We want to build a six-axis robot arm for shops that load lathes and mills, sort parts and do light water-based spraying. The buyers run these cells themselves, two shifts a day, and pay for every repair. Their own fitters must be able to change motors and wearing parts on the floor with ordinary tools, and six months unplugged mustn't lose the axis positions. I'd like 10,000 hours from every gear. We expect to sell about 200 arms a year.

It carries 8 kg at the tool flange, gripper included, and reaches 1430 mm from the base axis to the wrist centre. It also has to work close in, with the wrist centre 500 mm from the base axis and 500 mm above the floor. The base turns at least 135° either way. I want 190°/s on the three main axes, 340°/s on the three wrist axes, and ±0.1 mm repeatability. Keep it under 70 kg, on a pedestal top of 320 x 240 mm; plugs may overhang at the back. The cabinet is settled: 2.6 kW, with 220 V servo amplifiers. Grippers use the screws and dowel of ISO 9409-1-40-4-M6: four M6 and a 6 mm dowel on a 40 mm circle. Bring two air lines and the gripper's signals up the arm, at least to the elbow. Expect coolant mist and dust. With the power off every axis must hold, and someone must be able to free one axis at a time by hand.

We have our own milling, turning, painting and assembly. Around us are iron and aluminium foundries, a forge, die casters, sheet-metal and welding shops, gear cutters, plastics moulders, printing bureaus, heat treaters and the usual drive and cable suppliers.

## Design

**What 8 kg at 1430 mm asks**

The worst static case is the arm stretched level. I split the reach into 80 mm from the base axis to the shoulder, 740 mm of upper arm and 610 mm of forearm: 1430 mm. The flange face stands 109 mm beyond the wrist centre, so the payload sits 1.459 m from the shoulder and makes 78.5 N × 1.459 m = 115 N m.

Elbow, forearm and wrist, about 11.5 kg near 1.02 m, add 115 N m. The upper arm, about 11.5 kg near 0.43 m, adds 48 N m. The shoulder therefore holds 278 N m, and even a weightless arm would leave 115. At the elbow the same sum gives 88 N m.

**Links that pass each other**

With the wrist 500 mm out and 500 mm up, the forearm folds to about 35° from the upper arm. If both tubes lay in one plane, flanges of Ø117 and Ø97 would overlap within about 170 mm of the elbow, and both flanges lie nearer than that. So the upper arm stands 130 mm to one side and the forearm stays in the centre plane. The flanges then pass with 130 − 58.5 − 48.5 = 23 mm between them.

The last housing sits 99 mm beside the forearm. A fork would keep it in line, but needs a bearing on both sides and stops the housing at its root. Beside the forearm it hangs on one gear's bearing and turns ±150°. The three wrist axes then don't meet in one point, which the controller must handle, and axis 4 carries an offset load.

**A shoulder that holds 278 N m**

A spring balancer would relieve the gear, but it is one more wearing part for the buyer and must follow 217° of travel. I choose a size 40 strain wave gear, 100:1, rated at 345 N m, behind a 30:48 toothed belt. The 1000 W motor gives 3.18 N m × 160 × 0.611 = 311 N m for good.

A motor in line with the gear would reach about 147 mm beyond the centre plane on the far side and fill the bore that the cables need. It therefore sits behind and below, in a pod on the turret.

The gear is ordered in a housing with the Ø142 flange and output bearing of the base's size 32 unit, which keeps the drum at Ø155. The controller limits the shoulder to 530 N m: with about 43 N m more from the offset and the turret, the base bearing sees 573 of its 580 N m. That is 1% to spare on estimated masses, without the outward pull of a swinging arm: the controller must limit this bearing's load too, worked out from weighed parts. Twelve M6 on a 72 mm circle hold the arm by friction: 12 × 11.9 kN × 0.15 × 36 mm = 770 N m.

**The other five axes**

All use strain wave gears with crossed roller output bearings, since backlash would spoil the repeatability.

- Axis 1 carries no weight in torque. A 750 W motor through 30:40 and 80:1 gives 395 N m at peak; on about 38 kg m² that is 10 rad/s².
- Axis 3 needs 88 N m and has 113 lasting, 178 at peak. A 23:45 spur pair lets its 400 W motor stand 34 mm above the axis, so that the cables can leave the bore beneath it.
- Axis 4 carries 8 kg at √(99² + 109²) = 147 mm, with the wrist about 14 N m, and has 25.
- Axis 5 needs about 9 N m and has 24. Its 40-frame motor measures 54 mm over the corners, fits the forearm's 61 mm end bore and drives through bevels.
- Axis 6 has 9 N m lasting, from a motor in line.

Motor speeds come to between 4,700 and 6,000 rpm at the rated axis speeds.

**Castings for 200 arms a year**

The links are curved, hollow boxes with bearing seats. Sand casting suits 200 a year: patterns and cores give the shape, and only the fits are machined. Die-casting tools are hard to justify at that number, and welded boxes would need the same machining. Faces to be machined get about 2.5 mm of stock, and the castings have 1.1° of draft.

The base is cast iron, with its weight low down. The cast links above it are A356 aluminium, tempered to T6. The upper tube is Ø86 at the waist with a 5.5 mm wall: 530 N m on about 26,300 mm³ gives 20 MPa. The forearm is Ø69 with 4.5 mm.

Flat covers, most plates and the connector panel are laser cut. Reducer pulleys are turned and their teeth milled. The spur pair is hobbed from 42CrMo4 and hardened. Cable guards are sintered from PA12, which needs no mould. Gaskets are 1 mm nitrile, squeezed to 0.8. Motors, reducers, belts, bevel gears, seals and connectors are bought.

**One harness through the turning bores**

Cables outside would snag, so the harness climbs through the hollow reducers. Acetal sleeves, fixed in the slow outputs, keep it off the spinning bores; those of axes 1 and 2 leave 30 mm for a bundle of up to 22.5 mm. Rubber bushes and clips grip it on either side of each of the first five joints, so that each length takes one joint's twist.

The tightest is axis 5, with 150° in 280 mm. A jacketed cable wouldn't bear that, so the lines are loose cores of at most 2.5 mm in greased braid: 2.62 rad × 1.25 mm / 280 mm = 1.2% shear. Two 4 mm air tubes and a signal socket end at the rear of the elbow.

**Building and repairing it**

Assembly runs upward from the base: axis 1 gear and motor, turret, shoulder drive, arm root and tube, then head, elbow, forearm, knuckle and wrist. The harness is drawn up as each link goes on. Reducers are centred by their pilots and clocked by dowels.

The harness passes through the shoulder belt's loop and back again, so the two aren't linked and the belt comes off with nothing unplugged. The axis 1 belt passes over the harness's panel end once the plugs are out, with the battery board still connected. Two cells feed the encoders through separate fuses and diodes, so one holds while the other is changed. The axis 4 belt is the awkward one: the forearm cables must be parted, and axes 5 and 6 zeroed again at their marks.

**Check against the brief**

- Payload and reach: met for holding, 278 of 311 N m at 1430 mm. A load whose centre stands far out from the flange is slowed.
- Close-in point: met, with the shoulder at about 29° of its 162° and the elbow at 55° of its 90°.
- Base turn: met, ±155°. A screw meets a block at 159°, but it stops only a run at teaching speed; from full speed the controller must brake. The stop must be enlarged for that too, ½ × 38 × 4.66² = 413 J plus the motor's push, which may cost some of the range beyond 135°. Even spread over all 24° from there to 159°, the blow puts about 413 / 0.42 = 980 N m on the shoulder's bearing, made for 580, about 350 on the elbow's, made for 258, and about 280 on axis 4's, made for 187. All three need larger bearings, or axis 1 a safety-rated speed limit near the stop.
- Speed: rated 267, 220 and 220°/s, then 504, 378 and 720. To be tested at full reach, where the controller slows the arm. At 190°/s the elbow gear's input turns at 190 × 80 / 6 = 2,530 rpm, so its mean limit of 1,200 rpm allows that speed for 47% of the time. Lifting there at 190°/s takes 278 × 3.32 / 0.611 = 1,510 W, but for 217 / 190 = 1.1 s at most, and 278 / 160 / 0.611 = 2.8 N m from a motor that gives 3.18 for good. Its supplier must confirm that torque at 190 × 160 / 6 = 5,070 rpm.
- Repeatability: to be tested. I estimate 2.1 mm of sag under 8 kg and a first mode at 7.4 Hz, so the settling time has to be worked out.
- Mass: met, about 60 of 70 kg. Pedestal: met, the foot is 274 × 208 mm on 320 × 240.
- Supply: 220 V met. The motor ratings add up to exactly 2,600 W, so drawing no more than that with losses relies on their not all working fully at once, which the controller must enforce; to be tested.
- Gripper pattern: screws and dowel met. The rim is Ø54 and the centre bore Ø11, so a plate that centres on the standard's Ø50 rim or Ø25 bore won't fit.
- Air and signals: met, at the elbow.
- Mist, dust and water-based overspray: to be tested.
- Holding and freeing: every motor has a brake, and the shoulder's must hold 278 / 160 = 1.7 N m. On axes 1, 2 and 4 the brake holds through the belt, so a broken shoulder belt would drop the arm: missed in that case. The shoulder gear's input needs a second brake that closes at once when the belt breaks, and otherwise after the motor's, as both together would pass the shoulder's 530 N m. Holding takes 278 / 100 = 2.8 N m and catching a falling arm more, up to 530 / 100 = 5.3; its room has to be found and the catch tested. Axis 4's belt holds up to 14 N m, and if it broke the gripper could swing down: missed in that case too. That gear's input needs a second brake as well, for 14 / 50 = 0.28 N m, and room for it. A separate selector box plugs into the base, and a button there frees the chosen axis while held. On the cabinet's 24 V that would fail whenever the cabinet itself has no power, so the box has its own 24 V battery of 2 Ah, kept on a charger. With the second shoulder brake it must free both together, at about 2 × 0.37 = 0.74 A. The battery then lasts 2 / 0.74 = 2.7 h, and the base's brake socket is good for 2 A, where the data contacts of a Y-coded one would bear only 0.5 A. Its contacts are male and the signal socket's female, so neither takes the other's plug. Freeing is to be tested. Shoulder and elbow sink when freed or when their motor comes off, so the arm needs a prop, which isn't in the model yet.
- Gear life: the shoulder works out at 10,000 × (345/278)³ = 19,000 h at 2000 rpm. The elbow, always stretched, would give only 10,000 × (82/88)³ = 8,100 h at that speed. The controller therefore holds its mean input speed, pauses included, to 1,200 rpm: 8,100 × 2000 / 1200 = 13,500 h, which leaves room for a tenth more torque than I estimate. In other poses its life depends on the cycle. The other four, and the spur and bevel pairs, depend on the cycle too. Their 10,000 hours aren't shown until a cycle is agreed with the buyer and worked through.
- Repair on the floor: met for motors, belts and cells, though the axis 5 motor comes out only with the knuckle off the forearm and the cables there parted, so axis 6 is zeroed too. The gears of axes 1 to 5 ring the harness, so changing one isn't shown: its steps have to be worked out. A new harness must be drawn through the arm and its contacts pushed into their housings there: to be tested. After a new belt or motor that axis is zeroed again at its marks.
- Positions while unplugged: met, 2.6 Ah / 0.3 mA = 8,700 h from one cell alone, where six months are 4,400 h.

Three risks remain before release. No supplier has yet confirmed the shoulder gear's ratings in its special housing. The harness needs a twisting life test. The turret's most loaded screw holes come close to the fatigue limit by my estimate, so it needs an endurance test. Before that, the metal round them must be thickened for a clear margin, as a crack could drop the arm. Room for it has to be found: the heads of the screws in the turret's floor stand only 3 mm below the shoulder motor.

Open points, not yet in the model that follows, hold up its release: the second brakes of the shoulder and of axis 4, the base's stop, the bearing loads, the prop, the turret, and the shoulder motor's torque at speed.

design.py (build123d, millimetres) builds the pieces and their assembly, and ends with product, the parts list, where each made piece names the folder of its shop programs. Part 1 of 5:

FILE: design.py
"""Six-axis industrial arm with an offset wrist: 8 kg payload, 1430 mm reach."""

import math
from bisect import bisect
from collections import Counter, namedtuple
from functools import cache
from itertools import accumulate

from build123d import *


# ---------------------------------------------------------------- axes
J2_X, J2_Z = 80, 460  # shoulder, from J1 on the floor
UPPER_ARM, FOREARM = 740, 610  # J2 to J3, J3 to J5
ARM_Y, WRIST_Y = -130, 99  # upper tube and J6, beside the centre plane
J3_Z, J5_X = J2_Z + UPPER_ARM, J2_X + FOREARM
STOCK, DRAFT = 2.5, 1.1  # on cast faces that are machined; degrees from the parting
PLAY, WIDE_PLAY = 0.03, 0.08  # of a spigot in its H7 bore, and of those from 70 up; it comes off the spigot
GASKET_T, GASKET, COVER_WALL = 1, 0.8, 3.5  # a gasket of 40 Shore A, as cut and as squeezed

# ---------------------------------------------------------------- links
# Base, about J1 on the floor. Column rows: height, radius of the front, where the flank ends at the rear, fullness of the rear.
FOOT_REAR, FOOT_FRONT, FOOT_HALF, FOOT_T, FOOT_R = -180, 92, 104, 20, 13
COLUMN = [(8, 81, -166, 7), (60, 81, -165, 7), (110, 80.5, -160, 6.5), (160, 79.5, -149, 6), (200, 78, -130, 5), (228, 76, -106, 3.6), (250, 74.5, -88, 2.6), (270, 74.5, -77, 2.1), (310, 74.5, -74.5, 2)]
BOX_HALF, BOX_LEAN, BOX_R, BOX_TOP = 76, 5, 26, (262, 275)  # the rear box; its roof rises toward the column
J1_SEAT, RIM_Z, BASE_WALL, BOX_BLEND, FOOT_BLEND = 283, 294, 6.5, 15, 5  # the column rises round the reducer's flange as a rim
BLOCK_R, BLOCK_ANGLE, BLOCK_Z = (71.2, 88), 13, (279, 297)  # J1's stop and zero block, cast on the front of the rim
BLOCK_BLEND = 3  # at its root
FLOOR_BOLTS, FLOOR_BOLT_D, SPOT_D, SPOT_Z = [(x, y) for x in (-78, 78) for y in (-93, 93)], 11, 20, 18.5  # for M10
EYES, FLOOR_PINS, FLOOR_PIN_D = [(-119, -93), (50, 93)], [(50, -93), (-119, 93)], 8
EYE_GRIP, EYE_SPOT, EYE_THREAD = 8, 14, 8.5  # the column leaves an eye no room to turn, so each is a ring nut, screwed from below
HATCH_HALF, HATCH_Z, HATCH_RIM = 60, (40, 234), 14  # opening behind the panel
PANEL_HALF, PANEL_Z, PANEL_R, PANEL_T = 70, (24, 254), 18, 4
SUMP_X, SUMP_HALF, SUMP_LEDGE, SUMP_LAP, SUMP_SUNK, FLOOR_PLATE_T = (-140, 44), 44, 15, 13, 8, 2  # opening in the underside
BRACKET_X, BRACKET_Z, BRACKET, BRACKET_HALF = -120, 184, (100, 60, 12), 58  # J1 motor bracket: its inside corner, and the legs and wall of its angle
PAD_Y, PAD_T, PAD_Z, EARTH_PAD_Z, SHIM_T, SHIM_TAB = 42, 20, (136, 180), (202, 222), 2, 12  # the pads and shims under it, and the pad of the earth screw
PAD_X, PAD_MIDDLE = BRACKET_X + SHIM_T, (PAD_Y + BRACKET_HALF) / 2

# Turret, about J2 on the centre plane. Rows: y, how far the pod's outline has grown to take in the drum, swell.
POD_ANGLE, POD_HALF, POD_FULL, POD_Y, POD_L, POD_SCREW, POD_GROOVE = 214.2, 62, 3.2, -113, 44, 44.5, 11  # the J2 motor's pod, and its cover
TURRET = [(-121, 0.05, 0), (-108, 0.08, 0.2), (-97, 0.11, 0.4), (-87, 0.145, 0.9), (-78, 0.19, 1.4), (-70, 0.27, 2), (-62, 0.46, 3), (-53, 0.79, 4.5), (-42, 0.97, 6.5), (-20, 1, 9.6), (0, 1, 11), (16, 1, 10.1), (32, 1, 6.2), (44, 1, 0.4), (57, 1, -6.5)]
WEB_R, TURRET_BLEND = 52, 12  # the web that joins pod and drum, at the drum
DRUM, DRUM_CREASE = [(66, -74), (75.5, -39), (77.5, 7), (38, 68)], 5  # radius, y; the creases between its cones are rounded
J2_SEAT, J2_MOTOR_Y, MOTOR_WALL, BELT_FACE, BELT_COVER_T, BELT_SPOT = -57, -3, 6, 51, 4.5, (10, 0.5)
POD_R, J2_ANGLE, WALL_END = 172.2, 212, -95  # the pod's middle from J2. Its motor lies a little higher, above the floor, on a wall that ends at this x
SWEEP_R, SWEEP_TOP, SWEEP_RUN = 50, 40, 26  # that wall's edge sweeps forward and runs out into the roof without a notch: radius and top of the arc, and how far it may run
SKIRT_Z, LEDGE_Z = 299 - J2_Z, 314 - J2_Z
SKIRT = [(79.5, SKIRT_Z - 25), (79.5, SKIRT_Z), (79.3, SKIRT_Z + 28), (75, SKIRT_Z + 50), (62, SKIRT_Z + 72), (40, SKIRT_Z + 92)]  # radius, z
WINDOW_HALF, WINDOW_R, WINDOW_CORNER, WINDOW_LAP, WINDOW_FOOT = 39, 39, 8.5, 10, (-76, -127)  # belt window in the far side, with a corner low down for the harness
TURRET_WALL, TURRET_FLOOR, TURRET_HOLE, ARCH = 6, 13, 56, (46, 4)  # the motor wall spans the J1 screws in an arch: reach, radius
ROOF_Z, ROOF_SPOT, ROOF_BOSS = [54, 37, 22, 12, 9, 10, 10, 12, 21, 29, 45, 56], 12, 18  # a plugged hole over each J1 screw
STOP_R, STOP_BOSS, BUFFER = 90, 22, (15.5, 23, 10)  # a screw under the rear meets the base's block at 159 degrees either way, with a buffer stretched over its head: bore, outside, height
# The stop bears J1's peak torque, with 100 MPa at the block's root, and its buffer a run at teaching speed; from full speed it is the controller's limit that brakes the arm.
PASS_R, PASS_D, ARCH_Y = 72, 28, 24  # the harness passes between the J2 belt's two runs, so far from J2, in this bore; from this y it arches back into the sleeve
GUARD_Y, GUARD_R, GUARD_T, GUARD_WALL, GUARD_POST, GUARD_PLAY = (10, 37), 28, 7, 6, 10, 0.4  # the guard that leads it: its faces, and radius and thickness of its nose
BLISTER, BLISTER_WALL, BLISTER_BLEND = [(BELT_FACE - 3, 3, 24), (76, 24, 13)], 4.5, 6  # the belt cover's room over the arch. Rows: y, middle of either end from the arch's foot, radius
GUARD_SCREWS_AT = [(-102, -74), (-102, -52)]
ZERO_PAD_AT, ZERO_PAD_Y, ZERO_PAD_TURN, ZERO_FINGER = (-97.5, 10), -76, 55, (59, 3)  # J2's zero plate; its finger reaches in to this radius, behind the arm

# Arm root, about J2 on the tube's axis
ROOT_R, ROOT_TOP, ROOT_FACE, ROOT_WALL, ROOT_WEB, ROOT_MOUTH, ROOT_HOLE = 76.5, 107, -34, 7, 13, 96, 36
ROOT_NECK = [(68, 42), (62, 66), (58.8, 90)]  # radius, z
ROOT_SWEEP, ROOT_BLEND = (50, -66, 92), 8  # the flat under the cover ends at this z, and sweeps out to this y and z
ROOT_COVER_R, ROOT_COVER_T, ROOT_COVER_EDGE = 59, 5, 1.5

# The two tubes. The hollow: where it begins, length of its nose, where it has run out, half angle, depth.
Tube = namedtuple("Tube", "length flange_r flange_t end_r waist_r wall spigot bore pcd screws hollow")
HEAD_BOTTOM, NECK_X, RING_X, KNUCKLE_X = -124, 139, 154, -51  # the head's flange, the elbow's neck and the adapter ring from J3; the knuckle's flange from J5
UPPER = Tube(UPPER_ARM - ROOT_TOP + HEAD_BOTTOM, 58.5, 12, 48.3, 43, 5.5, 92, 80, 107, 12, (84, 110, 400, 40, 4.5))
FORE = Tube(FOREARM + KNUCKLE_X - RING_X, 48.5, 11, 38, 34.5, 4.5, 70, 61, 86, 8, (66, 85, 320, 44, 4))
SPIGOT_L, SOCKET_L, RIM_BREAK = 3, 5, 0.5
RUN_OUT = (0.2, 7)  # behind a flange the tube is skimmed so deep and so far, and the cut runs out into the waist without a step

# Arm head with its cover, about J3 on the tube's axis. Rows: z, outer side, inner side, half width, fullness.
HEAD = [(-127, 58.5, 58.5, 58.5, 2), (-110, 58.5, 58.5, 58.5, 2), (-94, 59.5, 57, 60.5, 2.3), (-76, 62, 54, 63.5, 3), (-50, 64, 52, 65.5, 3.7), (-10, 64, 50, 64.5, 4), (30, 63, 50, 61, 4),
        (50, 61, 50, 54, 4), (62, 57, 49, 44, 4), (70, 50, 46, 31, 4), (74.5, 42, 40, 13, 3.4)]
HEAD_COLLAR, COLLAR_BLEND = [(46, 8), (52, 18), (64, 33), (70, 46), (71.5, 56), (71.5, 80)], 14  # radius, y
HEAD_RIM, J3_SEAT, HEAD_PAD, HEAD_WALL = 55, 71, 41, 5.5
SEAM_Y, SEAM_SLANT = -8, 33  # the cover's joint crosses J3 here, and leans by this angle
HEAD_SCREWS = [(-36, 71), (36, 71), (-32.5, -86.5), (32.5, -86.5)]  # in the plane of that joint
DOME = [(-112, 12, 2.6), (-110.5, 27, 2.8), (-107, 39, 3), (-100, 45.5, 3), (-88, 48, 3), (-74, 49, 3), (-60, 49.5, 3), (-40, 48, 3)]  # y, half size, fullness
DOME_Z, DOME_BLEND = 18.5, 7
DOME_RISE = [6, 7, 6.5, 4.8, 3.5, 2.8, 2.3, 2.3]  # of its top in each row, so that the cored inside clears the J3 motor by 2.5 to 3
ZERO_X, ZERO_Y, ZERO_PLATE, ZERO_PITCH, PAD_BLEND = 78, 49.5, (10, 22, 1.5), 12, 4  # zero plate on its pad

# Elbow, about J3 on the centre plane. Rows: x, half width, belly, then y and z of the lower and of the upper crease, crown.
ELBOW = [(-66, 36, -30, 32, 62, 23, 69, 71), (-63, 45, -46, 41, 74, 28, 83, 85), (-54, 51, -59, 48, 83, 32, 93, 96), (-30, 54, -70, 51, 88, 34, 99, 102), (10, 55, -74, 52, 89, 35, 100, 103),
         (50, 55, -69, 52, 86, 35, 98, 102), (85, 54, -59, 51, 74, 35, 88, 94), (105, 52, -53, 48.5, 52, 34, 70, 79), (117, 50, -50, 44.5, 32, 30, 49, 59), (127, 48.7, -48.7, 42.2, 24.4, 28, 40.3, 49.5),
         (142, 48.5, -48.5, 42, 24.2, 27.8, 39.7, 48.5)]
ELBOW_BOSS, ELBOW_BLEND = [(-78, 71, 71, 71, 71), (-62, 70, 73, 74, 70.5), (-45, 62, 71, 72, 69), (-28, 48, 62, 58, 60)], 16  # toward the head. Rows: y, rear, front, bottom, top
ELBOW_RIM, ELBOW_WALL, ELBOW_WEB = ARM_Y + HEAD_RIM + 1, 5, 7
SPLIT_X, SPLIT_TURN, SPLIT_LEAN = -13, 50, 14  # the rear cover's joint crosses J3's height here, turned and leaning
ELBOW_SCREWS = [(55.5, 43), (38.5, -47.5), (-39, -50), (-81.5, 17.5), (-95.5, 76)]  # in the plane of that joint
NECK_TURNED = 127  # from here on the neck is machined outside too, true to the bore round the J4 reducer's flange
ELBOW_LUG = (93, (-3, 8), -71)  # zero lug: its tip, bottom and top, face; the face stands back, as it passes the head's neck with both left as cast
J4_SEAT, J4_MOTOR_X, J4_ANGLE, J4_PLATE_T, J4_PAD_T = 123, 58, 86, 5, 7
J4_EARS, J4_SLIDE, J4_HOOK, J4_HOOK_D = [(-33, 60), (-32.3, 70), (42, 52)], 2, (36, 57), 3  # the plate slides either way; a spring balance hooks into it
LINK_AT, LINK_X, ARM_CLIP_X = (-4, -29), -12, 32  # y and z of the wrist's connectors, the back of the bracket that holds them, and its clip for the cables beyond
LINK_BRACKET, LINK_FOOT, LINK_SCREWS_AT = (41, 2), (-26, 29), [(6, -37.5), (17, -35)]  # its height and sheet; y and height of its foot

# Knuckle, about J5 on the forearm's axis
KNUCKLE_R, KNUCKLE_WALL, J5_SEAT = 46, 4.5, 46.5
KNUCKLE_BARREL, BARREL_BLEND = [(38, -8), (44, 8), (44.5, 25), (40.5, 48), (38, 60)], 8  # radius, y
LID_AT, LID_SLANT, LID_R, LID_T, LID_MOUTH = (-3, -28.5), 28, 36.5, 3, 54  # service cover
CHEEK, CHEEK_BLEND, LID_BLEND = [(0, 0), (30, -1.5), (55, -6), (80, -17)], 10, 5  # the ball flattens toward the cover: radius, height
PLUG_AT, J5_MOTOR_X, J5_PLATE_T = (-11, 9), -43, 6
PARTITION, HOOD, HOOD_WALL = (0.5, 4.5), (35, -16.5), 3.5  # they shut the bevel pair in with its grease: y of the wall; diameter and end of the pinion's room
STAY, STAY_X, STAY_Z, STAY_CLIP_Y, STAY_EAR = (20, 2), -197, -20.5, -9, 3.5  # the strip that holds the cables behind the J5 motor

# Wrist housing, about J6 where J5 crosses it. Rows: x, half width, half height, corner radius.
WRIST = [(-58, 24, 20, 14), (-56, 30, 28, 15), (-51, 34, 34, 16), (-40, 36, 39.5, 16), (-22, 36.5, 41.5, 15), (10, 36.5, 41, 12), (40, 36.5, 40, 8), (54, 36.5, 40, 8)]
WRIST_FRONT, PLATE_X, WRIST_BOSS_R, WRIST_RIM, WRIST_WALL, WRIST_WEB, WRIST_MOUTH = 51, 64, 42, 57.5 - WRIST_Y, 4, 5, 60
SIDE_Y, SIDE_MOUTH, SIDE_REAR, SIDE_LAP, SIDE_T = 37.5, 50, (-29, 13), 7, 2  # access to the J5 screws and the J6 motor's plugs, in the far side
PLATE_SCREWS, ACCESS_X = [(y, z) for y in (-25.5, 25.5) for z in (-33, 33)], 57.5
TOOL_D, TOOL_T, TOOL_PILOT, TOOL_PCD, TOOL_M, TOOL_PIN = 54, 11, 11, 40, 6, 6
TICK = (1.5, 1.2)  # zero marks, width and depth: a blade lies in the two of a joint when it stands at zero

# Hollow strain wave units, from the seat of the flange: out is the output face, depth the body's end, end the input face.
Reducer = namedtuple("Reducer", "od flange pcd m body depth out end bore shaft out_d out_pcd out_m in_d in_pcd in_m recess grams")
SIZE_32 = Reducer(142, 10, 132, 5, 115, 32.5, 25, 39.5, 36, 44, 97, 72, 5, 54, 45, 4, 60, (3060, 1000, 275))
# J2's unit has the cup gear of size 40, housed to order: bearing, flange and bore are those of size 32, and the gear lies behind them in the drum
SIZE_40 = SIZE_32._replace(body=122, depth=59, end=66, out_m=6, grams=(2500, 1600, 950))
CUP_D, CUP_L, CUP_WALL, CUP_ROOM, CUP_BOSS = 103, 49, 1, 106, (64, 24)  # its flexspline, the bore round that, and the boss that holds it and the input shaft's inner bearing
SPLINE_AT, SPLINE_W, CAM_W, COVER_BOSS = 34, 17, 14, (76, 53)  # its circular spline, from the boss's seat, and its cam; the boss of its rear cover, and where that begins
SIZE_25 = Reducer(110, 9, 102, 4, 90, 27.5, 21, 33.5, 29, 35, 76, 57, 4, 42, 35.5, 3, 46, (1540, 430, 130))
SIZE_20 = Reducer(90, 7, 84, 3, 74, 24.5, 20, 30.5, 21, 27, 64, 50, 3, 35, 28, 3, 36, (950, 290, 110))
SIZE_17 = Reducer(80, 7, 74, 3, 64, 28.5, 20, 35.5, 19, 24, 54, 40, 3, 32, 25.5, 3, 32, (700, 210, 80))
PROUD, RECESS_L, SLEEVE_FIT = 4, 3, 0.08  # the output stands proud of its housing; the sleeve's flange is tight in its recess
J6_OD, J6_FLANGE, J6_PCD, J6_BODY, J6_BODY_L, J6_OUT, J6_OUT_D, J6_OUT_PCD, J6_PILOT = 73, 5, 65, 56, 25, 34, 36, 23, 38  # cup unit, size 14
J6_OUT_PILOT, J6_SEAMS = 31, (10.5, 17)  # the step that centres the tool flange; where the rings of the housing meet
SLEEVES = {**dict.fromkeys((SIZE_32, SIZE_40), (34, 30, 115)), SIZE_25: (25, 22.5, 68), SIZE_20: (20, 18, 69), SIZE_17: (18, 16, 69)}  # outside, inside, length
SEALS = {3: (32, 4), 5: (24, 3)}  # lip seals on the sleeves, which shut the gear rooms: outside, width

# AC servo motors with brake and encoder, IEC 60072 flanges; key: width, height above the shaft, length
Motor = namedtuple("Motor", "frame flange pilot pcd m shaft shaft_l key length grams")
M750 = Motor(80, 8, 70, 90, 5, 19, 35, (6, 2.5, 25), 125, 2900)
M1000 = M750._replace(length=138, grams=3400)
M400 = Motor(60, 7, 50, 70, 5, 11, 30, (4, 1.5, 22), 114, 1550)
M200 = M400._replace(length=97, grams=1150)
M150 = Motor(40, 5, 30, 46, 4, 8, 25, (3, 1.2, 16), 108, 720)
M100 = M150._replace(length=95, grams=600)
PILOT_L, SHOULDER, BRAKE_L, ENCODER_L, PLUG = 2.5, 3, 26, 20, (8, 9, 14)  # hubs stop on the shaft's shoulder; a motor's sockets: height, width, length

# HTD teeth: pitch, pitch line to land and to back; then radius, depth and corner radius of a pulley's groove and of the belt's tooth
Profile = namedtuple("Profile", "pitch land back groove tooth")
HTD_5M, HTD_3M, FLANK = Profile(5, 0.57, 1.2, (1.6, 2.2, 0.5), (1.49, 2.06, 0.43)), Profile(3, 0.38, 0.8, (1.05, 1.3, 0.3), (0.87, 1.15, 0.26)), 6
# Belts: width, teeth of belt, motor pulley and reducer pulley, the pulleys' face, and from the motor's flange to the belt's middle
Belt = namedtuple("Belt", [*Profile._fields, "width", "teeth", "small", "large", "face", "middle"])
J1_BELT = Belt(*HTD_5M, 12, 65, 30, 40, 14, 22.5)
J2_BELT = J1_BELT._replace(teeth=108, large=48)
J4_BELT = Belt(*HTD_3M, 9, 84, 40, 48, 9.5, 22.25)
HUBS = {SIZE_32: (58, 30, 8, 53), SIZE_40: (58, 3.5, 8, 53), SIZE_20: (41, 7.5, 6, 34.5)}  # of the pulleys on the reducers: diameter, length, web, recess for the screws
LIP = 2  # by which a pulley, a gear, the gear case or the tool flange grips its pilot
TENSION = 1.5  # the J2 motor can slide so far either way
NUT_BAR = (10, 74, 5)

MODULE, PRESSURE, BACKLASH, KEY_ROOM, KEY_CHAMFER = 1, 20, 0.05, 0.3, 0.2
J3_GEAR, J3_PINION, GEAR_W, PINION_W, PINION_HUB = 45, 23, 6, 7, 20  # the pinion's tips stay 0.5 outside the reducer's input flange, and end before it
J3_OFFSET, J3_MOTOR_Y, PINION_SHORT = MODULE * (J3_GEAR + J3_PINION) / 2, 12, 0.3
CASE_FLOOR, CASE_END, CASE_R, CASE_ROOM, CHANNEL = 17, 57, 7, 0.6, (24, 12)  # the gear case; the harness leaves it down a channel
CASE_SCREWS, CASE_PLUG_AT, EDGE_T = [(-24.5, 45), (24.5, 45), (-17, -50), (17, -50)], (19, -10), 1.2
J5_GEAR, J5_PINION, BEVEL_W, BEVEL_HUB, BEVEL_RING = 45, 30, 5, 16, (25, 32, 7)  # the pinion's hub; bore, hub and length of the gear
BEVEL_KEY, SHIM, SHIMS = (3, 1.2, 6), 0.5, {8: 14, 25: 35}  # DIN 988 shims behind both gears set the mesh: bore and outside
CIRCLIP = (23.9, 1.2, 3, 4.4, 4.2)  # DIN 471 for 25: groove, thickness, width, lugs, gap
SET_SCREWS = {1: (4, J1_BELT.middle), 2: (4, J2_BELT.middle), 3: (3, 11), 4: (4, J4_BELT.middle), 5: (3, 14), 6: (3, ACCESS_X - WRIST_FRONT + SPIGOT_L)}  # thread, and from the motor's flange
LINER, LINER_WALL, LINER_PLAY, LINER_END = (-25.7, 3.5, 4.8), 1, 0.2, -18  # the J6 cables twist in it past the J5 motor plate and the pinion's room: y, z either way and radius of its two round sides
GROMMET, HARNESS_R, HARNESS_T = (30, 24, 35, 10), 38, 5  # hole, bore, outside, height; the plates at both ends of the upper tube
HARNESS_PITCH, HARNESS_LUG, LEADS_Y, LEADS_D = 63, (13, 15), -26.5, 16  # their screws; width and depth of the lugs that take them; the hole for the J3 motor's leads
BUSH_T, BUSH_SQUEEZE, BUSH_SLIT = 5, 0.3, 0.6  # the rubber bushes that grip the harness: sheet, oversize all round, slit
# Two-row crimp connectors of the wrist: pitch, poles, the socket's thickness, width and length, and how far the plug stands out. Neither kind fits the other.
Link = namedtuple("Link", "pitch poles thick wide length plug rating")
WRIST_LINKS = {"power": Link(4.2, 6, 11.6, 16, 24, 10, "600 V 9 A"), "encoder": Link(3, 8, 8.4, 14, 17, 8, "250 V 5 A")}
LINK_PITCH, LINK_WALL, LINK_BARB, LINK_PLAY = (15.5, 19), 1, 0.6, 0.1
LARGE_CLIP, SMALL_CLIP = (22, 19), (12, 13.5)  # P-clips: their bore, whose lining squeezes bundles of 22.5 and 12.9, and how far from it the screw stands
FLOOR_CLIP_AT, FLOOR_STANDOFF = (-105, 6), (7.1, 12)

# ---------------------------------------------------------------- connector panel: y and z
AIR, AIR_D = [(-40, 170), (-40, 146)], 12
HAN_REACH, UNION_REACH, SOCKET_REACH = 8, 11.5, 10  # from the panel's outside into the base
SOCKETS, SOCKET_D = [(-30, 124), (-30, 102)], 16
Han = namedtuple("Han", "at turn size cut holes")  # heavy-duty connectors; they differ in size and gender, so their hoods can't be swapped
POWER, SIGNAL = Han((0, 66), 0, (93, 43, 27), (65, 35), (83, 32)), Han((18, 140), 90, (80, 43, 27), (52, 35), (70, 32))  # sizes 10 B and 6 B
BUTTON_AT, BUTTON_D, BUTTON_REACH = (50, 140), 12, 18  # held down to free a brake
BOARD_AT, BOARD, BOARD_HOLES, BOARD_LIFT, STANDOFF_D = (-32, 210), (50, 36, 1.6), (43, 29), 8, 4.2  # battery board
CELL, CELL_AT, EARTH_AT = (14.5, 50.5), [(17, 207), (35, 207)], (50, 102)
BOARD_PLUGS = [(-12, -10), (0, -10), (12, -10)]  # to the encoders, and from the two cells
CLIP_W, CLIP_T, CLIP_REACH = 12, 1.4, 15.5
LUG_T, LOCK_WASHER = 0.8, (4.1, 7.6, 0.9)  # on the earth screws, whose seats are bare of paint
AIR_OUT, SIGNAL_OUT = [(9, -8), (27, -8)], (20, 13)  # outlets in the elbow cover


# ---------------------------------------------------------------- ways to shape
X, Y, Z = Vector(1, 0, 0), Vector(0, 1, 0), Vector(0, 0, 1)
UP = (Align.CENTER, Align.CENTER, Align.MIN)
TAPER = math.tan(math.radians(DRAFT))


def polar(r, degrees):
    return r * math.cos(math.radians(degrees)), r * math.sin(math.radians(degrees))


def ring(pcd, count, start=0):
    return [polar(pcd / 2, start + k * 360 / count) for k in range(count)]


def corners(length, width, at=(0, 0)):
    return [(at[0] + u * length / 2, at[1] + v * width / 2) for u, v in ((1, 1), (-1, 1), (-1, -1), (1, -1))]


def flipped(plane):
    return Plane(plane.origin, plane.x_dir, -plane.z_dir)


def across_y(y, x=0, z=0):
    """A plane square to y, in which a sketch's x and y are the product's x and z; it looks toward -y."""
    return Plane((x, y, z), X, -Y)


def toward_y(y, x=0, z=0):
    """A plane square to y that looks toward +y."""
    return Plane((x, y, z), X, Y)


def across_x(x, y=0, z=0):
    """A plane square to x, in which a sketch's x and y are the product's y and z; it looks toward +x."""
    return Plane((x, y, z), Y, X)


def even(rows, count):
    """Rows at even steps, on curves that pass through the given ones and never overshoot them."""
    steps = [math.hypot(b[0] - a[0], max(abs(v - u) for u, v in zip(a[1:], b[1:]))) for a, b in zip(rows, rows[1:])]
    rates = [[(v - u) / h for u, v in zip(a, b)] for a, b, h in zip(rows, rows[1:], steps)]
    slopes = [rates[0], *([2 * p * q / (p + q) if p * q > 0 else 0 for p, q in zip(a, b)] for a, b in zip(rates, rates[1:])), rates[-1]]
    out = []
    for i in range(count):
        s, k = i * sum(steps) / (count - 1), 0
        while k < len(steps) - 1 and s > steps[k]:
            s, k = s - steps[k], k + 1
        t, h = s / steps[k], steps[k]
        out.append([(1 + 2 * t) * (1 - t) ** 2 * a + t * (1 - t) ** 2 * h * p + t * t * (3 - 2 * t) * b + t * t * (t - 1) * h * q for a, b, p, q in zip(rows[k], rows[k + 1], slopes[k], slopes[k + 1])])
    return out


def spaced(points, count):
    """So many points at even distances along a fine line of points, ends included."""
    run = [0, *accumulate((b - a).length for a, b in zip(points, points[1:]))]
    spots = [(bisect(run, s := run[-1] * k / (count - 1)) - 1, s) for k in range(1, count - 1)]
    return [points[0], *(points[i] + (points[i + 1] - points[i]) * ((s - run[i]) / (run[i + 1] - run[i])) for i, s in spots), points[-1]], run[-1]


def oval(plane, u0, u1, v0, v1, fullness=2, lean=0):
    """An outline from u0 to u1 and v0 to v1, widest at v = 0: 2 is an ellipse, 3 full, 6 nearly square; (above, below) if they differ. Its halves lean in, for draft."""
    u, a, edges = (u0 + u1) / 2, (u1 - u0) / 2, []
    for b, full in zip((v1, v0), fullness if isinstance(fullness, tuple) else (fullness, fullness)):
        turns = [k * math.pi / 200 for k in range(201)]
        rise = [math.sin(t) ** (2 / full) if 0 < k < 200 else 0 for k, t in enumerate(turns)]
        fine = [Vector(u + (a - lean * abs(b) * r) * math.copysign(abs(math.cos(t)) ** (2 / full), math.cos(t)), b * r) for t, r in zip(turns, rise)]
        points, length = spaced(fine, 15)
        ways = [Vector(-lean * abs(b), way * b).normalized() * (length / 14) for way in (1, -1)]
        edges.append(Edge.make_spline(points, ways, parameters=list(range(15)), scale=False))
    return plane * Wire(edges)


def lofted(outline, rows, count=16):
    """A smooth solid through the outlines that the rows give."""
    return Solid.make_loft([outline(*row) for row in even(rows, count)])


def turned(profile, axis=Axis.Z, smooth=()):
    """A solid of revolution from (radius, place along the axis) points; the points from smooth[0] to smooth[1] lie on one curve."""
    out = {(1, 0, 0): Z, (0, 1, 0): -Z, (0, 0, 1): X}[tuple(axis.direction)]
    points = [axis.position + out * r + axis.direction * h for r, h in profile]
    first, last = smooth or (0, 0)
    edges = [Edge.make_line(a, b) for k, (a, b) in enumerate(zip(points, points[1:] + points[:1])) if not first <= k < last]
    return Solid.revolve(Face(Wire(edges + ([Edge.make_spline(points[first:last + 1])] if smooth else []))), 360, axis)


def solid_of(profile, axis=Axis.Z, smooth=False):
    """The same for a profile that is closed to the axis at both ends."""
    return turned([(0, profile[0][1]), *profile, (0, profile[-1][1])], axis, (1, len(profile)) if smooth else ())


def band(points, y):
    """The outline across y through a fine, closed line of points."""
    return across_y(y) * Wire([Edge.make_spline(spaced(points, 41)[0][:-1], periodic=True, parameters=list(range(41)))])


def prism(plane, face, start, end):
    return Solid.extrude(plane.offset(start) * face, plane.z_dir * (end - start))


def disc(r):
    return Face(Wire.make_circle(r))


def slab(u, v, r):
    """A rectangle with round corners, between two values each way."""
    corners = Face(Wire.make_polygon([(u[0], v[0]), (u[1], v[0]), (u[1], v[1]), (u[0], v[1])]))
    return corners.fillet_2d(r, corners.vertices())


def belted(circles):
    """The outline of a band drawn round circles (x, y, radius), which are listed anticlockwise."""
    runs = []
    for (x, y, r), (u, v, s) in zip(circles, circles[1:] + circles[:1]):
        n = Vector(*polar(1, math.degrees(math.atan2(v - y, u - x) - math.acos((r - s) / math.hypot(u - x, v - y)))))
        runs.append((Vector(x, y) + n * r, Vector(u, v) + n * s))
    arcs = [Edge.make_tangent_arc(b, b - a, c) for (a, b), (c, _) in zip(runs, runs[1:] + runs[:1])]
    return Face(Wire([edge for run, arc in zip(runs, arcs) for edge in (Edge.make_line(*run), arc)]))


def rod(plane, d, start, end):
    return Solid.make_cylinder(d / 2, end - start, plane.offset(start))


def beyond(plane, size=700):
    """All that lies on the side toward which the plane looks."""
    return Solid.make_box(size, size, size, Plane(plane.from_local_coords((-size / 2, -size / 2, 0)), plane.x_dir, plane.z_dir))


def drafted(plane, pull, size=700):
    """The same beyond a ridge that lies in the parting, and falls away from it for the pattern to draw."""
    ridge = Face(Wire.make_polygon([(0, 0), (size / 2, -TAPER * size / 2), (size / 2, size), (-size / 2, size), (-size / 2, -TAPER * size / 2)]))
    return prism(Plane(plane.origin, pull, pull.cross(plane.z_dir)), ridge, -size / 2, size / 2)


def bored(plane, *steps, lead=0.5, rise=6):
    """A stepped bore below the plane: (diameter, depth) from the mouth on, each with a lead-in."""
    profile, top = [(0, rise), (steps[0][0] / 2 + lead, rise)], 0
    for d, depth in steps:
        profile += [(d / 2 + lead, -top), (d / 2, -top - lead), (d / 2, -depth)]
        top = depth
    return plane.location * turned([*profile, (0, -top)])


# ---------------------------------------------------------------- where the pieces lie
def centres(belt):
    """The distance between the two pulleys that a belt's length gives."""
    spare = belt.pitch * (belt.teeth - (belt.small + belt.large) / 2)
    return (spare + math.sqrt(spare ** 2 - 2 * (belt.pitch * (belt.large - belt.small) / math.pi) ** 2)) / 4


def belt_window(lap=0):
    side = 2 * (WINDOW_HALF - WINDOW_CORNER)
    left, top = corners(side, side, J2_MOTOR)[1]
    return belted([(0, 0, WINDOW_R + lap), *((x, z, WINDOW_CORNER + lap) for x, z in ((left, top), (left, WINDOW_FOOT[1]), WINDOW_FOOT))])


def facing_away(place, other):
    """The same place, turned about its z until its x points away from the other."""
    x, y, _ = (place.inverse() * other).position
    return place * Rot(0, 0, math.degrees(math.atan2(-y, -x)))


POD, J2_MOTOR, J4_MOTOR = polar(POD_R, POD_ANGLE), polar(centres(J2_BELT), J2_ANGLE), polar(centres(J4_BELT), J4_ANGLE)
ROOT_BACK = J2_SEAT - SIZE_40.out - ARM_Y  # the faces that bolt to the outputs
TURRET_UNDER = J1_SEAT + SIZE_32.out - J2_Z
ELBOW_BACK = ARM_Y + J3_SEAT + SIZE_25.out
WRIST_BACK = J5_SEAT + SIZE_17.out - WRIST_Y

AT_BASE = Location()
AT_TURRET, AT_ROOT = Pos(J2_X, 0, J2_Z), Pos(J2_X, ARM_Y, J2_Z)
AT_UPPER, AT_HEAD = AT_ROOT * Pos(0, 0, ROOT_TOP), Pos(J2_X, ARM_Y, J3_Z)
AT_ELBOW, AT_KNUCKLE, AT_WRIST = Pos(J2_X, 0, J3_Z), Pos(J5_X, 0, J3_Z), Pos(J5_X, WRIST_Y, J3_Z)
AT_RING, AT_FORE = AT_ELBOW * across_x(J4_SEAT + SIZE_20.out).location, AT_ELBOW * Plane((RING_X, 0, 0), Z, X).location * Rot(0, 0, 180)

SEAM = Plane((0, SEAM_Y, 0), X, (0, *polar(1, 180 - SEAM_SLANT)))
SPLIT = Plane((SPLIT_X, 0, 0), (*polar(1, 270 - SPLIT_TURN), 0), (*polar(math.cos(math.radians(SPLIT_LEAN)), 180 - SPLIT_TURN), math.sin(math.radians(SPLIT_LEAN))))
LID = Plane((*LID_AT, 0), (*polar(1, LID_SLANT), 0), (*polar(1, LID_SLANT - 90), 0))
REAR = Plane((FOOT_REAR, 0, 0), -Y, -X)
UNDER = flipped(Plane.XY)
AT_PANEL = across_x(FOOT_REAR - GASKET - PANEL_T).location
AT_POD, AT_BELT_FACE = AT_TURRET * across_y(POD_Y, *POD).location, AT_TURRET * across_y(BELT_FACE).location
AT_ROOT_FACE, AT_LID, AT_SIDE = AT_ROOT * across_y(ROOT_FACE).location, AT_KNUCKLE * LID.location, AT_WRIST * toward_y(SIDE_Y).location
AT_ZERO, AT_ZERO_PAD = AT_HEAD * across_x(ZERO_X, ZERO_Y).location, AT_TURRET * across_y(ZERO_PAD_Y, *ZERO_PAD_AT).location * Rot(0, 0, ZERO_PAD_TURN - 90)
AT_BRACKET = Plane((BRACKET_X - BRACKET[2], 0, BRACKET_Z + BRACKET[2]), X, Y).location
AT_FLOOR_PLATE = Pos(0, 0, SUMP_SUNK - GASKET - FLOOR_PLATE_T)
AT_CASE, AT_J4_PLATE = AT_HEAD * across_y(HEAD_PAD).location, AT_ELBOW * across_x(J4_MOTOR_X).location
AT_J5_PLATE, AT_FRONT = AT_KNUCKLE * across_x(J5_MOTOR_X).location, AT_WRIST * across_x(WRIST_FRONT).location
LINK_PLACES = dict(zip([(5, "encoder"), (6, "encoder"), (6, "power"), (5, "power")], corners(*LINK_PITCH, LINK_AT)))
AT_LINKS = {key: AT_ELBOW * across_x(LINK_X + (LINK_BRACKET[1] - WRIST_LINKS[key[1]].length) / 2, *point).location for key, point in LINK_PLACES.items()}
AT_FLOOR_CLIP = AT_FLOOR_PLATE * Pos(*FLOOR_CLIP_AT, FLOOR_STANDOFF[1]) * Rot(0, 0, 90)
AT_ARM_CLIP = AT_ELBOW * Plane((ARM_CLIP_X, LINK_FOOT[0] + FLOOR_STANDOFF[1], LINK_AT[1]), -Z, Y).location
AT_STAY_CLIP = AT_KNUCKLE * Plane((STAY_X, STAY_CLIP_Y, STAY_Z), Y, Z).location
AT_TOOL = AT_WRIST * across_x(PLATE_X + J6_OUT).location
AT_BOARD = AT_PANEL * Pos(*BOARD_AT, BOARD_LIFT)
AT_CLIPS = [AT_PANEL * Pos(*at, PANEL_T) * Rot(0, 0, turn) for at, turn in zip(CELL_AT, (180, 0))]
AT_HAN = [AT_PANEL * Pos(*han.at) * Rot(180, 0, han.turn) for han in (POWER, SIGNAL)]
AT_BUTTON = AT_PANEL * Pos(*BUTTON_AT) * Rot(180, 0, 0)
AT_OUTLETS = AT_ELBOW * across_x(ELBOW[0][0]).location
AT_AIR = [panel * Pos(*at) * Rot(180, 0, 0) for panel, points in ((AT_PANEL, AIR), (AT_OUTLETS, AIR_OUT)) for at in points]
AT_SOCKET = [panel * Pos(*at) * Rot(180, 0, 0) for panel, points in ((AT_PANEL, SOCKETS), (AT_OUTLETS, [SIGNAL_OUT])) for at in points]
AT_HARNESS = [AT_UPPER * Pos(0, 0, z) for z in (-SOCKET_L, UPPER.length + SOCKET_L - HARNESS_T)]

# reducers stand on their seats with the output along z; motors on their flanges with the shaft along z, key and plugs toward x
AT_REDUCER = {1: Pos(0, 0, J1_SEAT), 2: AT_TURRET * across_y(J2_SEAT).location, 3: AT_HEAD * toward_y(J3_SEAT).location,
              4: AT_ELBOW * across_x(J4_SEAT).location, 5: AT_KNUCKLE * toward_y(J5_SEAT).location, 6: AT_WRIST * across_x(PLATE_X).location}
AT_MOTOR = {1: Pos(-centres(J1_BELT), 0, BRACKET_Z) * Rot(0, 0, 180), 2: AT_TURRET * toward_y(J2_MOTOR_Y, *J2_MOTOR).location, 3: AT_HEAD * Plane((0, J3_MOTOR_Y, J3_OFFSET), -Z, Y).location,
            4: AT_ELBOW * Plane((J4_MOTOR_X, *J4_MOTOR), -Z, X).location, 5: AT_KNUCKLE * Plane((J5_MOTOR_X, 0, 0), Z, X).location, 6: AT_WRIST * across_x(WRIST_FRONT - SPIGOT_L).location}
REDUCERS, MOTORS = {1: SIZE_32, 2: SIZE_40, 3: SIZE_25, 4: SIZE_20, 5: SIZE_17}, {1: M750, 2: M1000, 3: M400, 4: M200, 5: M150, 6: M100}
BELTS = {1: J1_BELT, 2: J2_BELT, 4: J4_BELT}
AT_INPUT = {j: facing_away(AT_REDUCER[j] * UNDER.offset(unit.end).location, AT_MOTOR[j]) for j, unit in REDUCERS.items()}
AT_ROTOR = {j: facing_away(AT_MOTOR[j], AT_REDUCER[j]) * Rot(0, 0, belt.teeth % 2 * 180 / belt.small) for j, belt in BELTS.items()}  # each stands so that its teeth mesh
AT_ROTOR |= {3: facing_away(AT_MOTOR[3], AT_REDUCER[3]) * Rot(0, 0, J3_GEAR % 2 * 180 / J3_PINION), 5: AT_MOTOR[5] * Rot(0, 0, -90), 6: AT_MOTOR[6] * Rot(0, 0, 90)}
AT_OUTPUT = {j: AT_REDUCER[j] * Pos(0, 0, unit.out) for j, unit in REDUCERS.items()}
AT_SEAL = {3: AT_CASE * Pos(0, 0, HEAD_PAD - J3_MOTOR_Y - CASE_FLOOR), 5: AT_KNUCKLE * across_y(PARTITION[1]).location}

# The zero marks of each link: on the x axis of a face, between two radii. J2's and J3's are read against the zero plates.
TICKS = {"base": (Pos(0, 0, BLOCK_Z[1]), BLOCK_R[0] - 1, BLOCK_R[1] + 2), "turret": (UNDER.offset(-J2_Z - SKIRT_Z).location, 74, 82),
         "root": (AT_ROOT * toward_y(ROOT_BACK + 3).location * Rot(0, 0, 180), 52, 63), "lug": (AT_ELBOW * across_y(ELBOW_LUG[2]).location, ZERO_X + 4, ELBOW_LUG[0] + 2),
         "neck": (AT_ELBOW * across_x(NECK_X).location, 44, 51), "ring": (AT_RING * UNDER.offset(SPIGOT_L).location, 44, 51),
         "knuckle": (AT_REDUCER[5], 38, 44), "wrist": (AT_WRIST * across_y(WRIST_RIM).location, 44, 52),
         "plate": (AT_REDUCER[6] * Rot(0, 0, -90), 38, 44), "flange": (AT_TOOL * Rot(0, 0, -90) * UNDER.offset(LIP).location, 24, 29)}

# ---------------------------------------------------------------- screws
# A set of screws: the tapped face, which looks toward the heads; places on it; thread; length; what they clamp; the wall, if they go through it; the pitch, if it is fine.
Screws = namedtuple("Screws", "at points m length grip through fine", defaults=[0, 0])
PITCH = {3: 0.5, 4: 0.7, 5: 0.8, 6: 1, 8: 1.25, 10: 1.5}
CLEARANCE = {3: 3.4, 4: 4.5, 5: 5.5, 6: 6.6, 8: 9}
SCREW_HEAD = {3: 5.5, 4: 7, 5: 8.5, 6: 10, 8: 13, 10: 16}

SOCKET_KEY = {3: 2.5, 4: 3, 5: 4, 6: 5, 8: 6, 10: 8}
SUNK_HEAD, BUTTON_SPOT, TOOL_SPOT, COVER_SPOT = 6.72, 6, 7.5, 8  # seats of ISO 10642 M3, of ISO 7380 M3, and of M4 in tool flange and covers
POINT = math.tan(math.radians(20))  # of a 140 degree drill
TWELVE, SIX = 15, 30  # where the reducers' screw circles begin


def motor_holes(motor):
    return ring(motor.pcd, 4 if motor.frame > 40 else 2, 45)


FLANGE = {j: Screws(AT_REDUCER[j], ring(u.pcd, 12, TWELVE), u.m, {5: 20, 4: 16, 3: 12}[u.m], u.flange) for j, u in REDUCERS.items()}
FLANGE[6] = Screws(AT_REDUCER[6], ring(J6_PCD, 8, 22.5), 4, 12, J6_FLANGE)
OUTPUT = {j: Screws(AT_OUTPUT[j], ring(REDUCERS[j].out_pcd, 12, TWELVE), REDUCERS[j].out_m, length, grip)
          for j, length, grip in ((1, 20, TURRET_FLOOR), (2, 20, ROOT_WEB), (3, 12, ELBOW_WEB), (4, 10, RING_X - J4_SEAT - SIZE_20.out - SOCKET_L), (5, 8, WRIST_WEB))}
OUTPUT[6] = Screws(AT_TOOL, ring(J6_OUT_PCD, 6), 4, 10, 5)
INPUT = {j: Screws(AT_INPUT[j], ring(REDUCERS[j].in_pcd, 6, SIX), REDUCERS[j].in_m, length, grip) for j, length, grip in ((1, 12, HUBS[SIZE_32][2]), (2, 12, HUBS[SIZE_40][2]), (3, 10, GEAR_W), (4, 10, HUBS[SIZE_20][2]))}
MOUNT = {j: Screws(AT_MOTOR[j] * UNDER.offset(-wall).location, [(x, -y) for x, y in motor_holes(MOTORS[j])], MOTORS[j].m, length, MOTORS[j].flange + wall, through)
         for j, length, wall, through in ((1, 20, 0, BRACKET[2]), (2, 20, MOTOR_WALL, NUT_BAR[2]), (3, 14, 0, 0), (4, 14, 0, J4_PLATE_T), (5, 10, 0, J5_PLATE_T), (6, 12, 0, 0))}

ROOT_JOINT = Screws(AT_UPPER, ring(UPPER.pcd, UPPER.screws, 15), 5, 25, UPPER.flange_t)
HEAD_JOINT = ROOT_JOINT._replace(at=AT_UPPER * UNDER.offset(-UPPER.length).location)
RING_JOINT = Screws(AT_FORE, ring(FORE.pcd, FORE.screws, 22.5), 5, 20, FORE.flange_t, RING_X - NECK_X - 1)
KNUCKLE_JOINT = RING_JOINT._replace(at=AT_FORE * UNDER.offset(-FORE.length).location, through=0)

PIN_L, PIN_FIT = {3: 8, 4: 12, 6: 14}, 0.02  # ISO 2338; tight in one piece, free in the other
PIN_PLAY, PIN_SPARE = 0.2, 1  # a reducer is centred by its pilots and only clocked by its dowels, so it is ordered with their holes this much wider, and deeper
# A set of dowels: the face in which they stand by half their length, places on it, diameter, how deep the piece above is reamed, and the oversize of the holes below and above
Pins = namedtuple("Pins", "at points d grip below above", defaults=[-PIN_FIT, PIN_FIT])
DOWELS = [Pins(joint.at, [(0, way * tube.pcd / 2)], 4, tube.flange_t) for joint, tube, way in ((ROOT_JOINT, UPPER, -1), (HEAD_JOINT, UPPER, -1), (RING_JOINT, FORE, 1), (KNUCKLE_JOINT, FORE, -1))]
FLANGE_PINS = {j: Pins(AT_REDUCER[j], [(-u.pcd / 2, 0)], 3, u.flange, above=PIN_PLAY) for j, u in REDUCERS.items()} | {6: Pins(AT_REDUCER[6], [(J6_PCD / 2, 0)], 3, J6_FLANGE, above=PIN_PLAY)}
FLANGE_PINS[1] = FLANGE_PINS[1]._replace(below=PIN_FIT)  # in the grey iron base, which a press would crack, the dowel is set in retaining compound
# An output's dowels are pressed into its link on the bench, to a stop on the ram, and slip into the output: no press bears on a crossed roller bearing.
# Twelve M5 at 7.4 N m hold J1 by friction, and twelve M6 at 12.4 N m hold J2; if a crash makes the joint slip, the two dowels bear before the screws do.
OUTPUT_PINS = {j: Pins(AT_OUTPUT[j], [polar(REDUCERS[j].out_pcd / 2, a) for a in angles], d, OUTPUT[j].grip, PIN_PLAY, -PIN_FIT) for j, d, angles in ((1, 6, (0, 150)), (2, 6, (0, 150)), (3, 4, (90,)), (4, 3, (0,)), (5, 3, (0,)))}
OUTPUT_PINS[6] = Pins(AT_TOOL, [(0, J6_OUT_PCD / 2)], 3, 4.5, PIN_PLAY, -PIN_FIT)

PANEL_SCREWS = Screws(REAR.location, [(y, z) for y in (-65, 65) for z in (40, 106, 172, 238)], 4, 12, PANEL_T + GASKET)
FLOOR_SCREWS = Screws(UNDER.offset(-SUMP_SUNK).location, [(x, y) for x in (-125, -48, 29) for y in (-SUMP_HALF - 7, SUMP_HALF + 7)], 4, 8, FLOOR_PLATE_T + GASKET, SUMP_LEDGE + 1 - SUMP_SUNK)
BRACKET_SCREWS = Screws(REAR.offset(FOOT_REAR - PAD_X).location, corners(2 * PAD_MIDDLE, 24, (0, sum(PAD_Z) / 2)), 6, 25, BRACKET[2] + SHIM_T)
JACK_SCREWS = Screws(REAR.offset(FOOT_REAR - BRACKET_X + BRACKET[2]).location, [(way * PAD_MIDDLE, sum(PAD_Z) / 2) for way in (-1, 1)], 6, 16, 0, BRACKET[2])
EYE_SCREWS = Screws(UNDER.offset(-SPOT_Z).location, [(x, -y) for x, y in EYES], 8, 16, EYE_GRIP)
STOP_SCREW = Screws(TICKS["turret"][0], [(-STOP_R, 0)], 10, 12, 0)
ROOF_PLUGS = [Screws(Pos(0, 0, J2_Z + z), [point], 10, 8, 0, 10, 1) for point, z in zip(OUTPUT[1].points, ROOF_Z)]
GUARD_SCREWS = Screws(AT_TURRET * toward_y(J2_MOTOR_Y + MOTOR_WALL).location, [(x, -z) for x, z in GUARD_SCREWS_AT], 4, 30, 24, MOTOR_WALL + 1.5)
POD_SCREWS = Screws(AT_POD, corners(2 * POD_SCREW, 2 * POD_SCREW), 4, 12, 5)
BELT_SCREWS = Screws(AT_BELT_FACE * UNDER.location, [(round(p.X, 1), round(-p.Y, 1)) for p in belt_window(WINDOW_LAP / 2 + 0.5).outer_wire().positions([k / 8 + 0.035 for k in range(8)])], 4, 12, BELT_COVER_T - BELT_SPOT[1] + GASKET, 8)
ROOT_SCREWS = Screws(AT_ROOT_FACE, ring(109, 3, 90), 3, 10, 3.5 + GASKET)
HEAD_COVER_SCREWS = Screws(AT_HEAD * SEAM.location, HEAD_SCREWS, 4, 10, 3.5)
ZERO_SCREWS = Screws(AT_ZERO, [(0, -ZERO_PITCH / 2), (0, ZERO_PITCH / 2)], 3, 6, ZERO_PLATE[2])
ZERO_PAD_SCREWS = ZERO_SCREWS._replace(at=AT_ZERO_PAD)
HARNESS_SCREWS = [Screws(joint.at * Pos(0, 0, -SOCKET_L), ring(HARNESS_PITCH, 2), 4, 12, HARNESS_T) for joint in (ROOT_JOINT, HEAD_JOINT)]
CASE_BOLTS = Screws(AT_CASE, CASE_SCREWS, 4, 20, 12)
CASE_PLUG = Screws(AT_CASE * Pos(0, 0, HEAD_PAD - J3_MOTOR_Y), [CASE_PLUG_AT], 6, 6, 0, CASE_FLOOR)  # for grease
ELBOW_COVER_SCREWS = Screws(AT_ELBOW * SPLIT.location, ELBOW_SCREWS, 4, 10, 4)
J4_PLATE_SCREWS = Screws(AT_J4_PLATE * UNDER.offset(-J4_PLATE_T).location, [(y, -z) for y, z in J4_EARS], 4, 12, J4_PLATE_T + 0.8, J4_PAD_T)  # on washers
FLOOR_CLIP_SCREW, ARM_CLIP_SCREW = (Screws(place, [(reach, 0)], 4, 10, 2 * CLIP_T) for place, (_, reach) in ((AT_FLOOR_CLIP, LARGE_CLIP), (AT_ARM_CLIP, SMALL_CLIP)))
LINK_SCREWS = Screws(AT_ELBOW * toward_y(LINK_FOOT[0]).location, [(x, -z) for x, z in LINK_SCREWS_AT], 4, 8, LINK_BRACKET[1])
STAY_CLIP_SCREW = Screws(AT_STAY_CLIP * Pos(0, 0, -STAY[1]), [(SMALL_CLIP[1], 0)], 4, 10, 2 * CLIP_T + STAY[1])  # into a nut
J5_PLATE_SCREWS = Screws(AT_J5_PLATE * UNDER.offset(-J5_PLATE_T).location, [polar(30.5, a) for a in (65, 115, 245, 295)], 3, 12, J5_PLATE_T)
LID_SCREWS = Screws(AT_LID, ring(64, 3, 60), 3, 10, LID_T + GASKET)
SIDE_SCREWS = Screws(AT_SIDE, [*(polar((SIDE_MOUTH + SIDE_LAP) / 2, a) for a in (-100, 0, 100)), (SIDE_REAR[0] - SIDE_REAR[1] - SIDE_LAP / 2, 0)], 3, 8, SIDE_T + GASKET)
FRONT_SCREWS = Screws(AT_FRONT, PLATE_SCREWS, 4, 16, 8.5)
TOOL_HOLES = Screws(AT_TOOL * Pos(0, 0, TOOL_T), ring(TOOL_PCD, 4, 45), TOOL_M, 8, 0, TOOL_T + LIP)
GREASE_HOLE = Screws(AT_KNUCKLE * Pos(*PLUG_AT, KNUCKLE_R - 2), [(0, 0)], 8, 6, 0, 10)
ACCESS_HOLE = Screws(AT_WRIST * across_y(-WRIST[-1][1], ACCESS_X).location, [(0, 0)], 6, 6, 0)
HAN_SCREWS = Screws(AT_PANEL * UNDER.location, [(y, -z) for y, z in corners(*POWER.holes, POWER.at) + corners(*SIGNAL.holes[::-1], SIGNAL.at)], 4, 8, 4, PANEL_T)
CLIP_SCREWS = Screws(AT_PANEL * Pos(0, 0, PANEL_T), [(y + way * CLIP_REACH, z) for (y, z), way in zip(CELL_AT, (-1, 1))], 3, 6, 2 * CLIP_T, PANEL_T)
EARTH_SCREW = Screws(AT_PANEL * Pos(0, 0, PANEL_T), [EARTH_AT], 4, 6, LUG_T + LOCK_WASHER[2], PANEL_T)
BASE_EARTH_SCREW = Screws(BRACKET_SCREWS.at * Pos(-PAD_MIDDLE, sum(EARTH_PAD_Z) / 2) * Rot(0, 0, 90), [(0, 0)], 4, 8, EARTH_SCREW.grip)
BOARD_SCREWS = Screws(AT_BOARD, corners(*BOARD_HOLES), 3, 6, BOARD[2])
SPARE_HOLE = Screws(AT_ELBOW * Plane((0, -44, 95.3), X, (0, *polar(1, 123))).location, [(0, 0)], 4, 4, 0, 7)  # for a dress pack; plugged until it is used


def pitch_of(screws):
    return screws.fine or PITCH[screws.m]


def depths(screws):
    """How deep a set's holes are tapped, and drilled."""
    p = pitch_of(screws)
    tapped = screws.through + 2 * p if screws.through else math.ceil(2 * (screws.length - screws.grip + 1.6 * p)) / 2
    return tapped, tapped + math.ceil(4 * p) / 2


def face_of(screws, piece):
    """A set's tapped face, in a piece's own coordinates."""
    return Plane(piece.inverse() * screws.at)


def spread(shape, plane, points):
    return [plane.location * Pos(*point) * shape for point in points]


def tapped(piece, *sets):
    """The tapped holes of these sets, for the piece that lies there."""
    holes = []
    for screws in sets:
        (tap, drill), r, core = depths(screws), screws.m / 2, (screws.m - pitch_of(screws)) / 2
        holes += spread(solid_of([(r, 0.5), (r, -tap), (core, -tap), (core, -drill), (0.01, -drill - core * POINT)]), face_of(screws, piece), screws.points)
    return holes


def cleared(piece, screws, sunk=0, rise=80):
    """The clearance holes of a set, with a counterbore of this diameter for the heads."""
    r = CLEARANCE[screws.m] / 2
    return spread(solid_of([(r, -0.5), (r, screws.grip), (sunk / 2, screws.grip), (sunk / 2, screws.grip + rise)] if sunk else [(r, -0.5), (r, screws.grip + 0.5)]), face_of(screws, piece), screws.points)


def posts(piece, screws, d, below, above):
    """Bosses round a set's holes, with a tapered end below."""
    return spread(solid_of([(d / 4, -below - d / 4), (d / 2, -below), (d / 2, above)]), face_of(screws, piece), screws.points)


def lugs(piece, screws):
    """Lugs that reach in from a flange's bore to a harness plate's screws, with stock on top."""
    width, depth = HARNESS_LUG
    return [prism(face_of(screws, piece), belted([(x, y, width / 2), (1.3 * x, 1.3 * y, width / 2 + 1.5)]), -depth, STOCK) for x, y in screws.points]


def reamed(d, depth):
    """A reamed hole below z = 0, with its drill's run-out."""
    r = d / 2
    return solid_of([(r, 0.5), (r, -depth), (r - 0.1, -depth), (r - 0.1, -depth - 1), (0.01, -depth - 1 - (r - 0.1) * POINT)])


def pinned(piece, *sets, spare=0):
    """The holes of these dowels in the piece below."""
    return [hole for pins in sets for hole in spread(reamed(pins.d + pins.below, PIN_L[pins.d] / 2 + spare), face_of(pins, piece), pins.points)]


def located(piece, *sets):
    """Their holes in the piece above."""
    return [hole for pins in sets for hole in spread(reamed(pins.d + pins.above, pins.grip).rotate(Axis.X, 180), face_of(pins, piece), pins.points)]


def ticked(piece, *names):
    """The zero marks of these names."""
    width, depth = TICK
    return [prism(Plane(piece.inverse() * place), belted([(r, 0, width / 2) for r in radii]), -depth, 1) for place, *radii in map(TICKS.get, names)]


# ---------------------------------------------------------------- castings: each has a skin, with stock on its machined faces, and a room, which its core forms
def column_outline(z, r, rear, full, wall=0):
    """Round in front, with straight flanks that turn in at the rear."""
    return oval(Plane((0, 0, z), -Y, Z), wall - r, r - wall, rear + wall, r - wall, (2, full))


def rear_box(wall, rear, bottom):
    outlines = []
    for x, top in zip((rear, -10), BOX_TOP):
        half, top = BOX_HALF - wall, top - wall
        corner = Face(Wire.make_polygon([(-half, bottom), (half, bottom), (half - BOX_LEAN, top), (0, top + TAPER * half), (BOX_LEAN - half, top)]))
        outlines.append(across_x(x) * corner.fillet_2d(BOX_R - wall, [v for v in corner.vertices() if abs(v.Y - top) < 0.1]).outer_wire())
    return Solid.make_loft(outlines)


@cache
def base_skin():
    with BuildPart() as foot:
        with BuildSketch(UNDER.offset(5)):  # one half, with its draft
            Polygon((FOOT_REAR - 4, -FOOT_HALF), (FOOT_FRONT, -FOOT_HALF), (FOOT_FRONT + 2 * TAPER * FOOT_HALF, FOOT_HALF), (FOOT_REAR - 4, FOOT_HALF), align=None)
        extrude(amount=-2 * FOOT_T)
        fillet(foot.edges().filter_by(Axis.Z), FOOT_R)
        split(bisect_by=Plane((0, FOOT_HALF, FOOT_T), X, (0, TAPER, 1)), keep=Keep.BOTTOM)
        fillet(foot.faces().sort_by(Axis.Z)[-1].edges(), 4)
        split(bisect_by=Plane.XZ, keep=Keep.BOTTOM)
        mirror(about=Plane.XZ)
    with BuildPart() as block:
        with BuildSketch(Plane.XY.offset(BLOCK_Z[0])):
            Circle(BLOCK_R[1])
            Rectangle(2 * BLOCK_R[1], 2 * polar(BLOCK_R[1], BLOCK_ANGLE)[1], mode=Mode.INTERSECT)
        extrude(amount=BLOCK_Z[1] - BLOCK_Z[0])
        add([drafted(plane, Y) for plane in (flipped(across_x(BLOCK_R[0] - 7)), Plane.XY.offset(BLOCK_Z[1] - 0.01), UNDER.offset(-BLOCK_Z[0] - 0.01))], mode=Mode.SUBTRACT)
    with BuildPart() as base:
        add(lofted(column_outline, COLUMN, 20))
        add(rear_box(0, FOOT_REAR - 15, 0))
        fillet([edge for edge in base.edges(Select.NEW) if edge.center().Z > FOOT_T], BOX_BLEND)
        add(foot.part)
        fillet([edge for edge in base.edges(Select.NEW) if edge.center().Z > FOOT_T], FOOT_BLEND)
        add(block.part)
        fillet(base.edges(Select.NEW), BLOCK_BLEND)
        add([drafted(Plane.XY.offset(RIM_Z), Y) - block.part, drafted(UNDER.offset(STOCK + 1), Y), drafted(REAR.offset(STOCK + 1), Y)], mode=Mode.SUBTRACT)
    return base.part


SEAT_OUTLINE = disc(BLOCK_R[0])
HATCH = slab((-HATCH_HALF, HATCH_HALF), HATCH_Z, 12)
SUMP = slab(SUMP_X, (-SUMP_HALF, SUMP_HALF), 20)
BRACKET_PAD = slab((1 - HATCH_HALF, HATCH_HALF - 1), (PAD_Z[0] - 10, HATCH_Z[1] - 2), 10)


def floor_outline(room=0):
    lap = SUMP_LAP + room
    return slab((SUMP_X[0] - lap, SUMP_X[1] + lap), (-SUMP_HALF - lap, SUMP_HALF + lap), 20 + room)
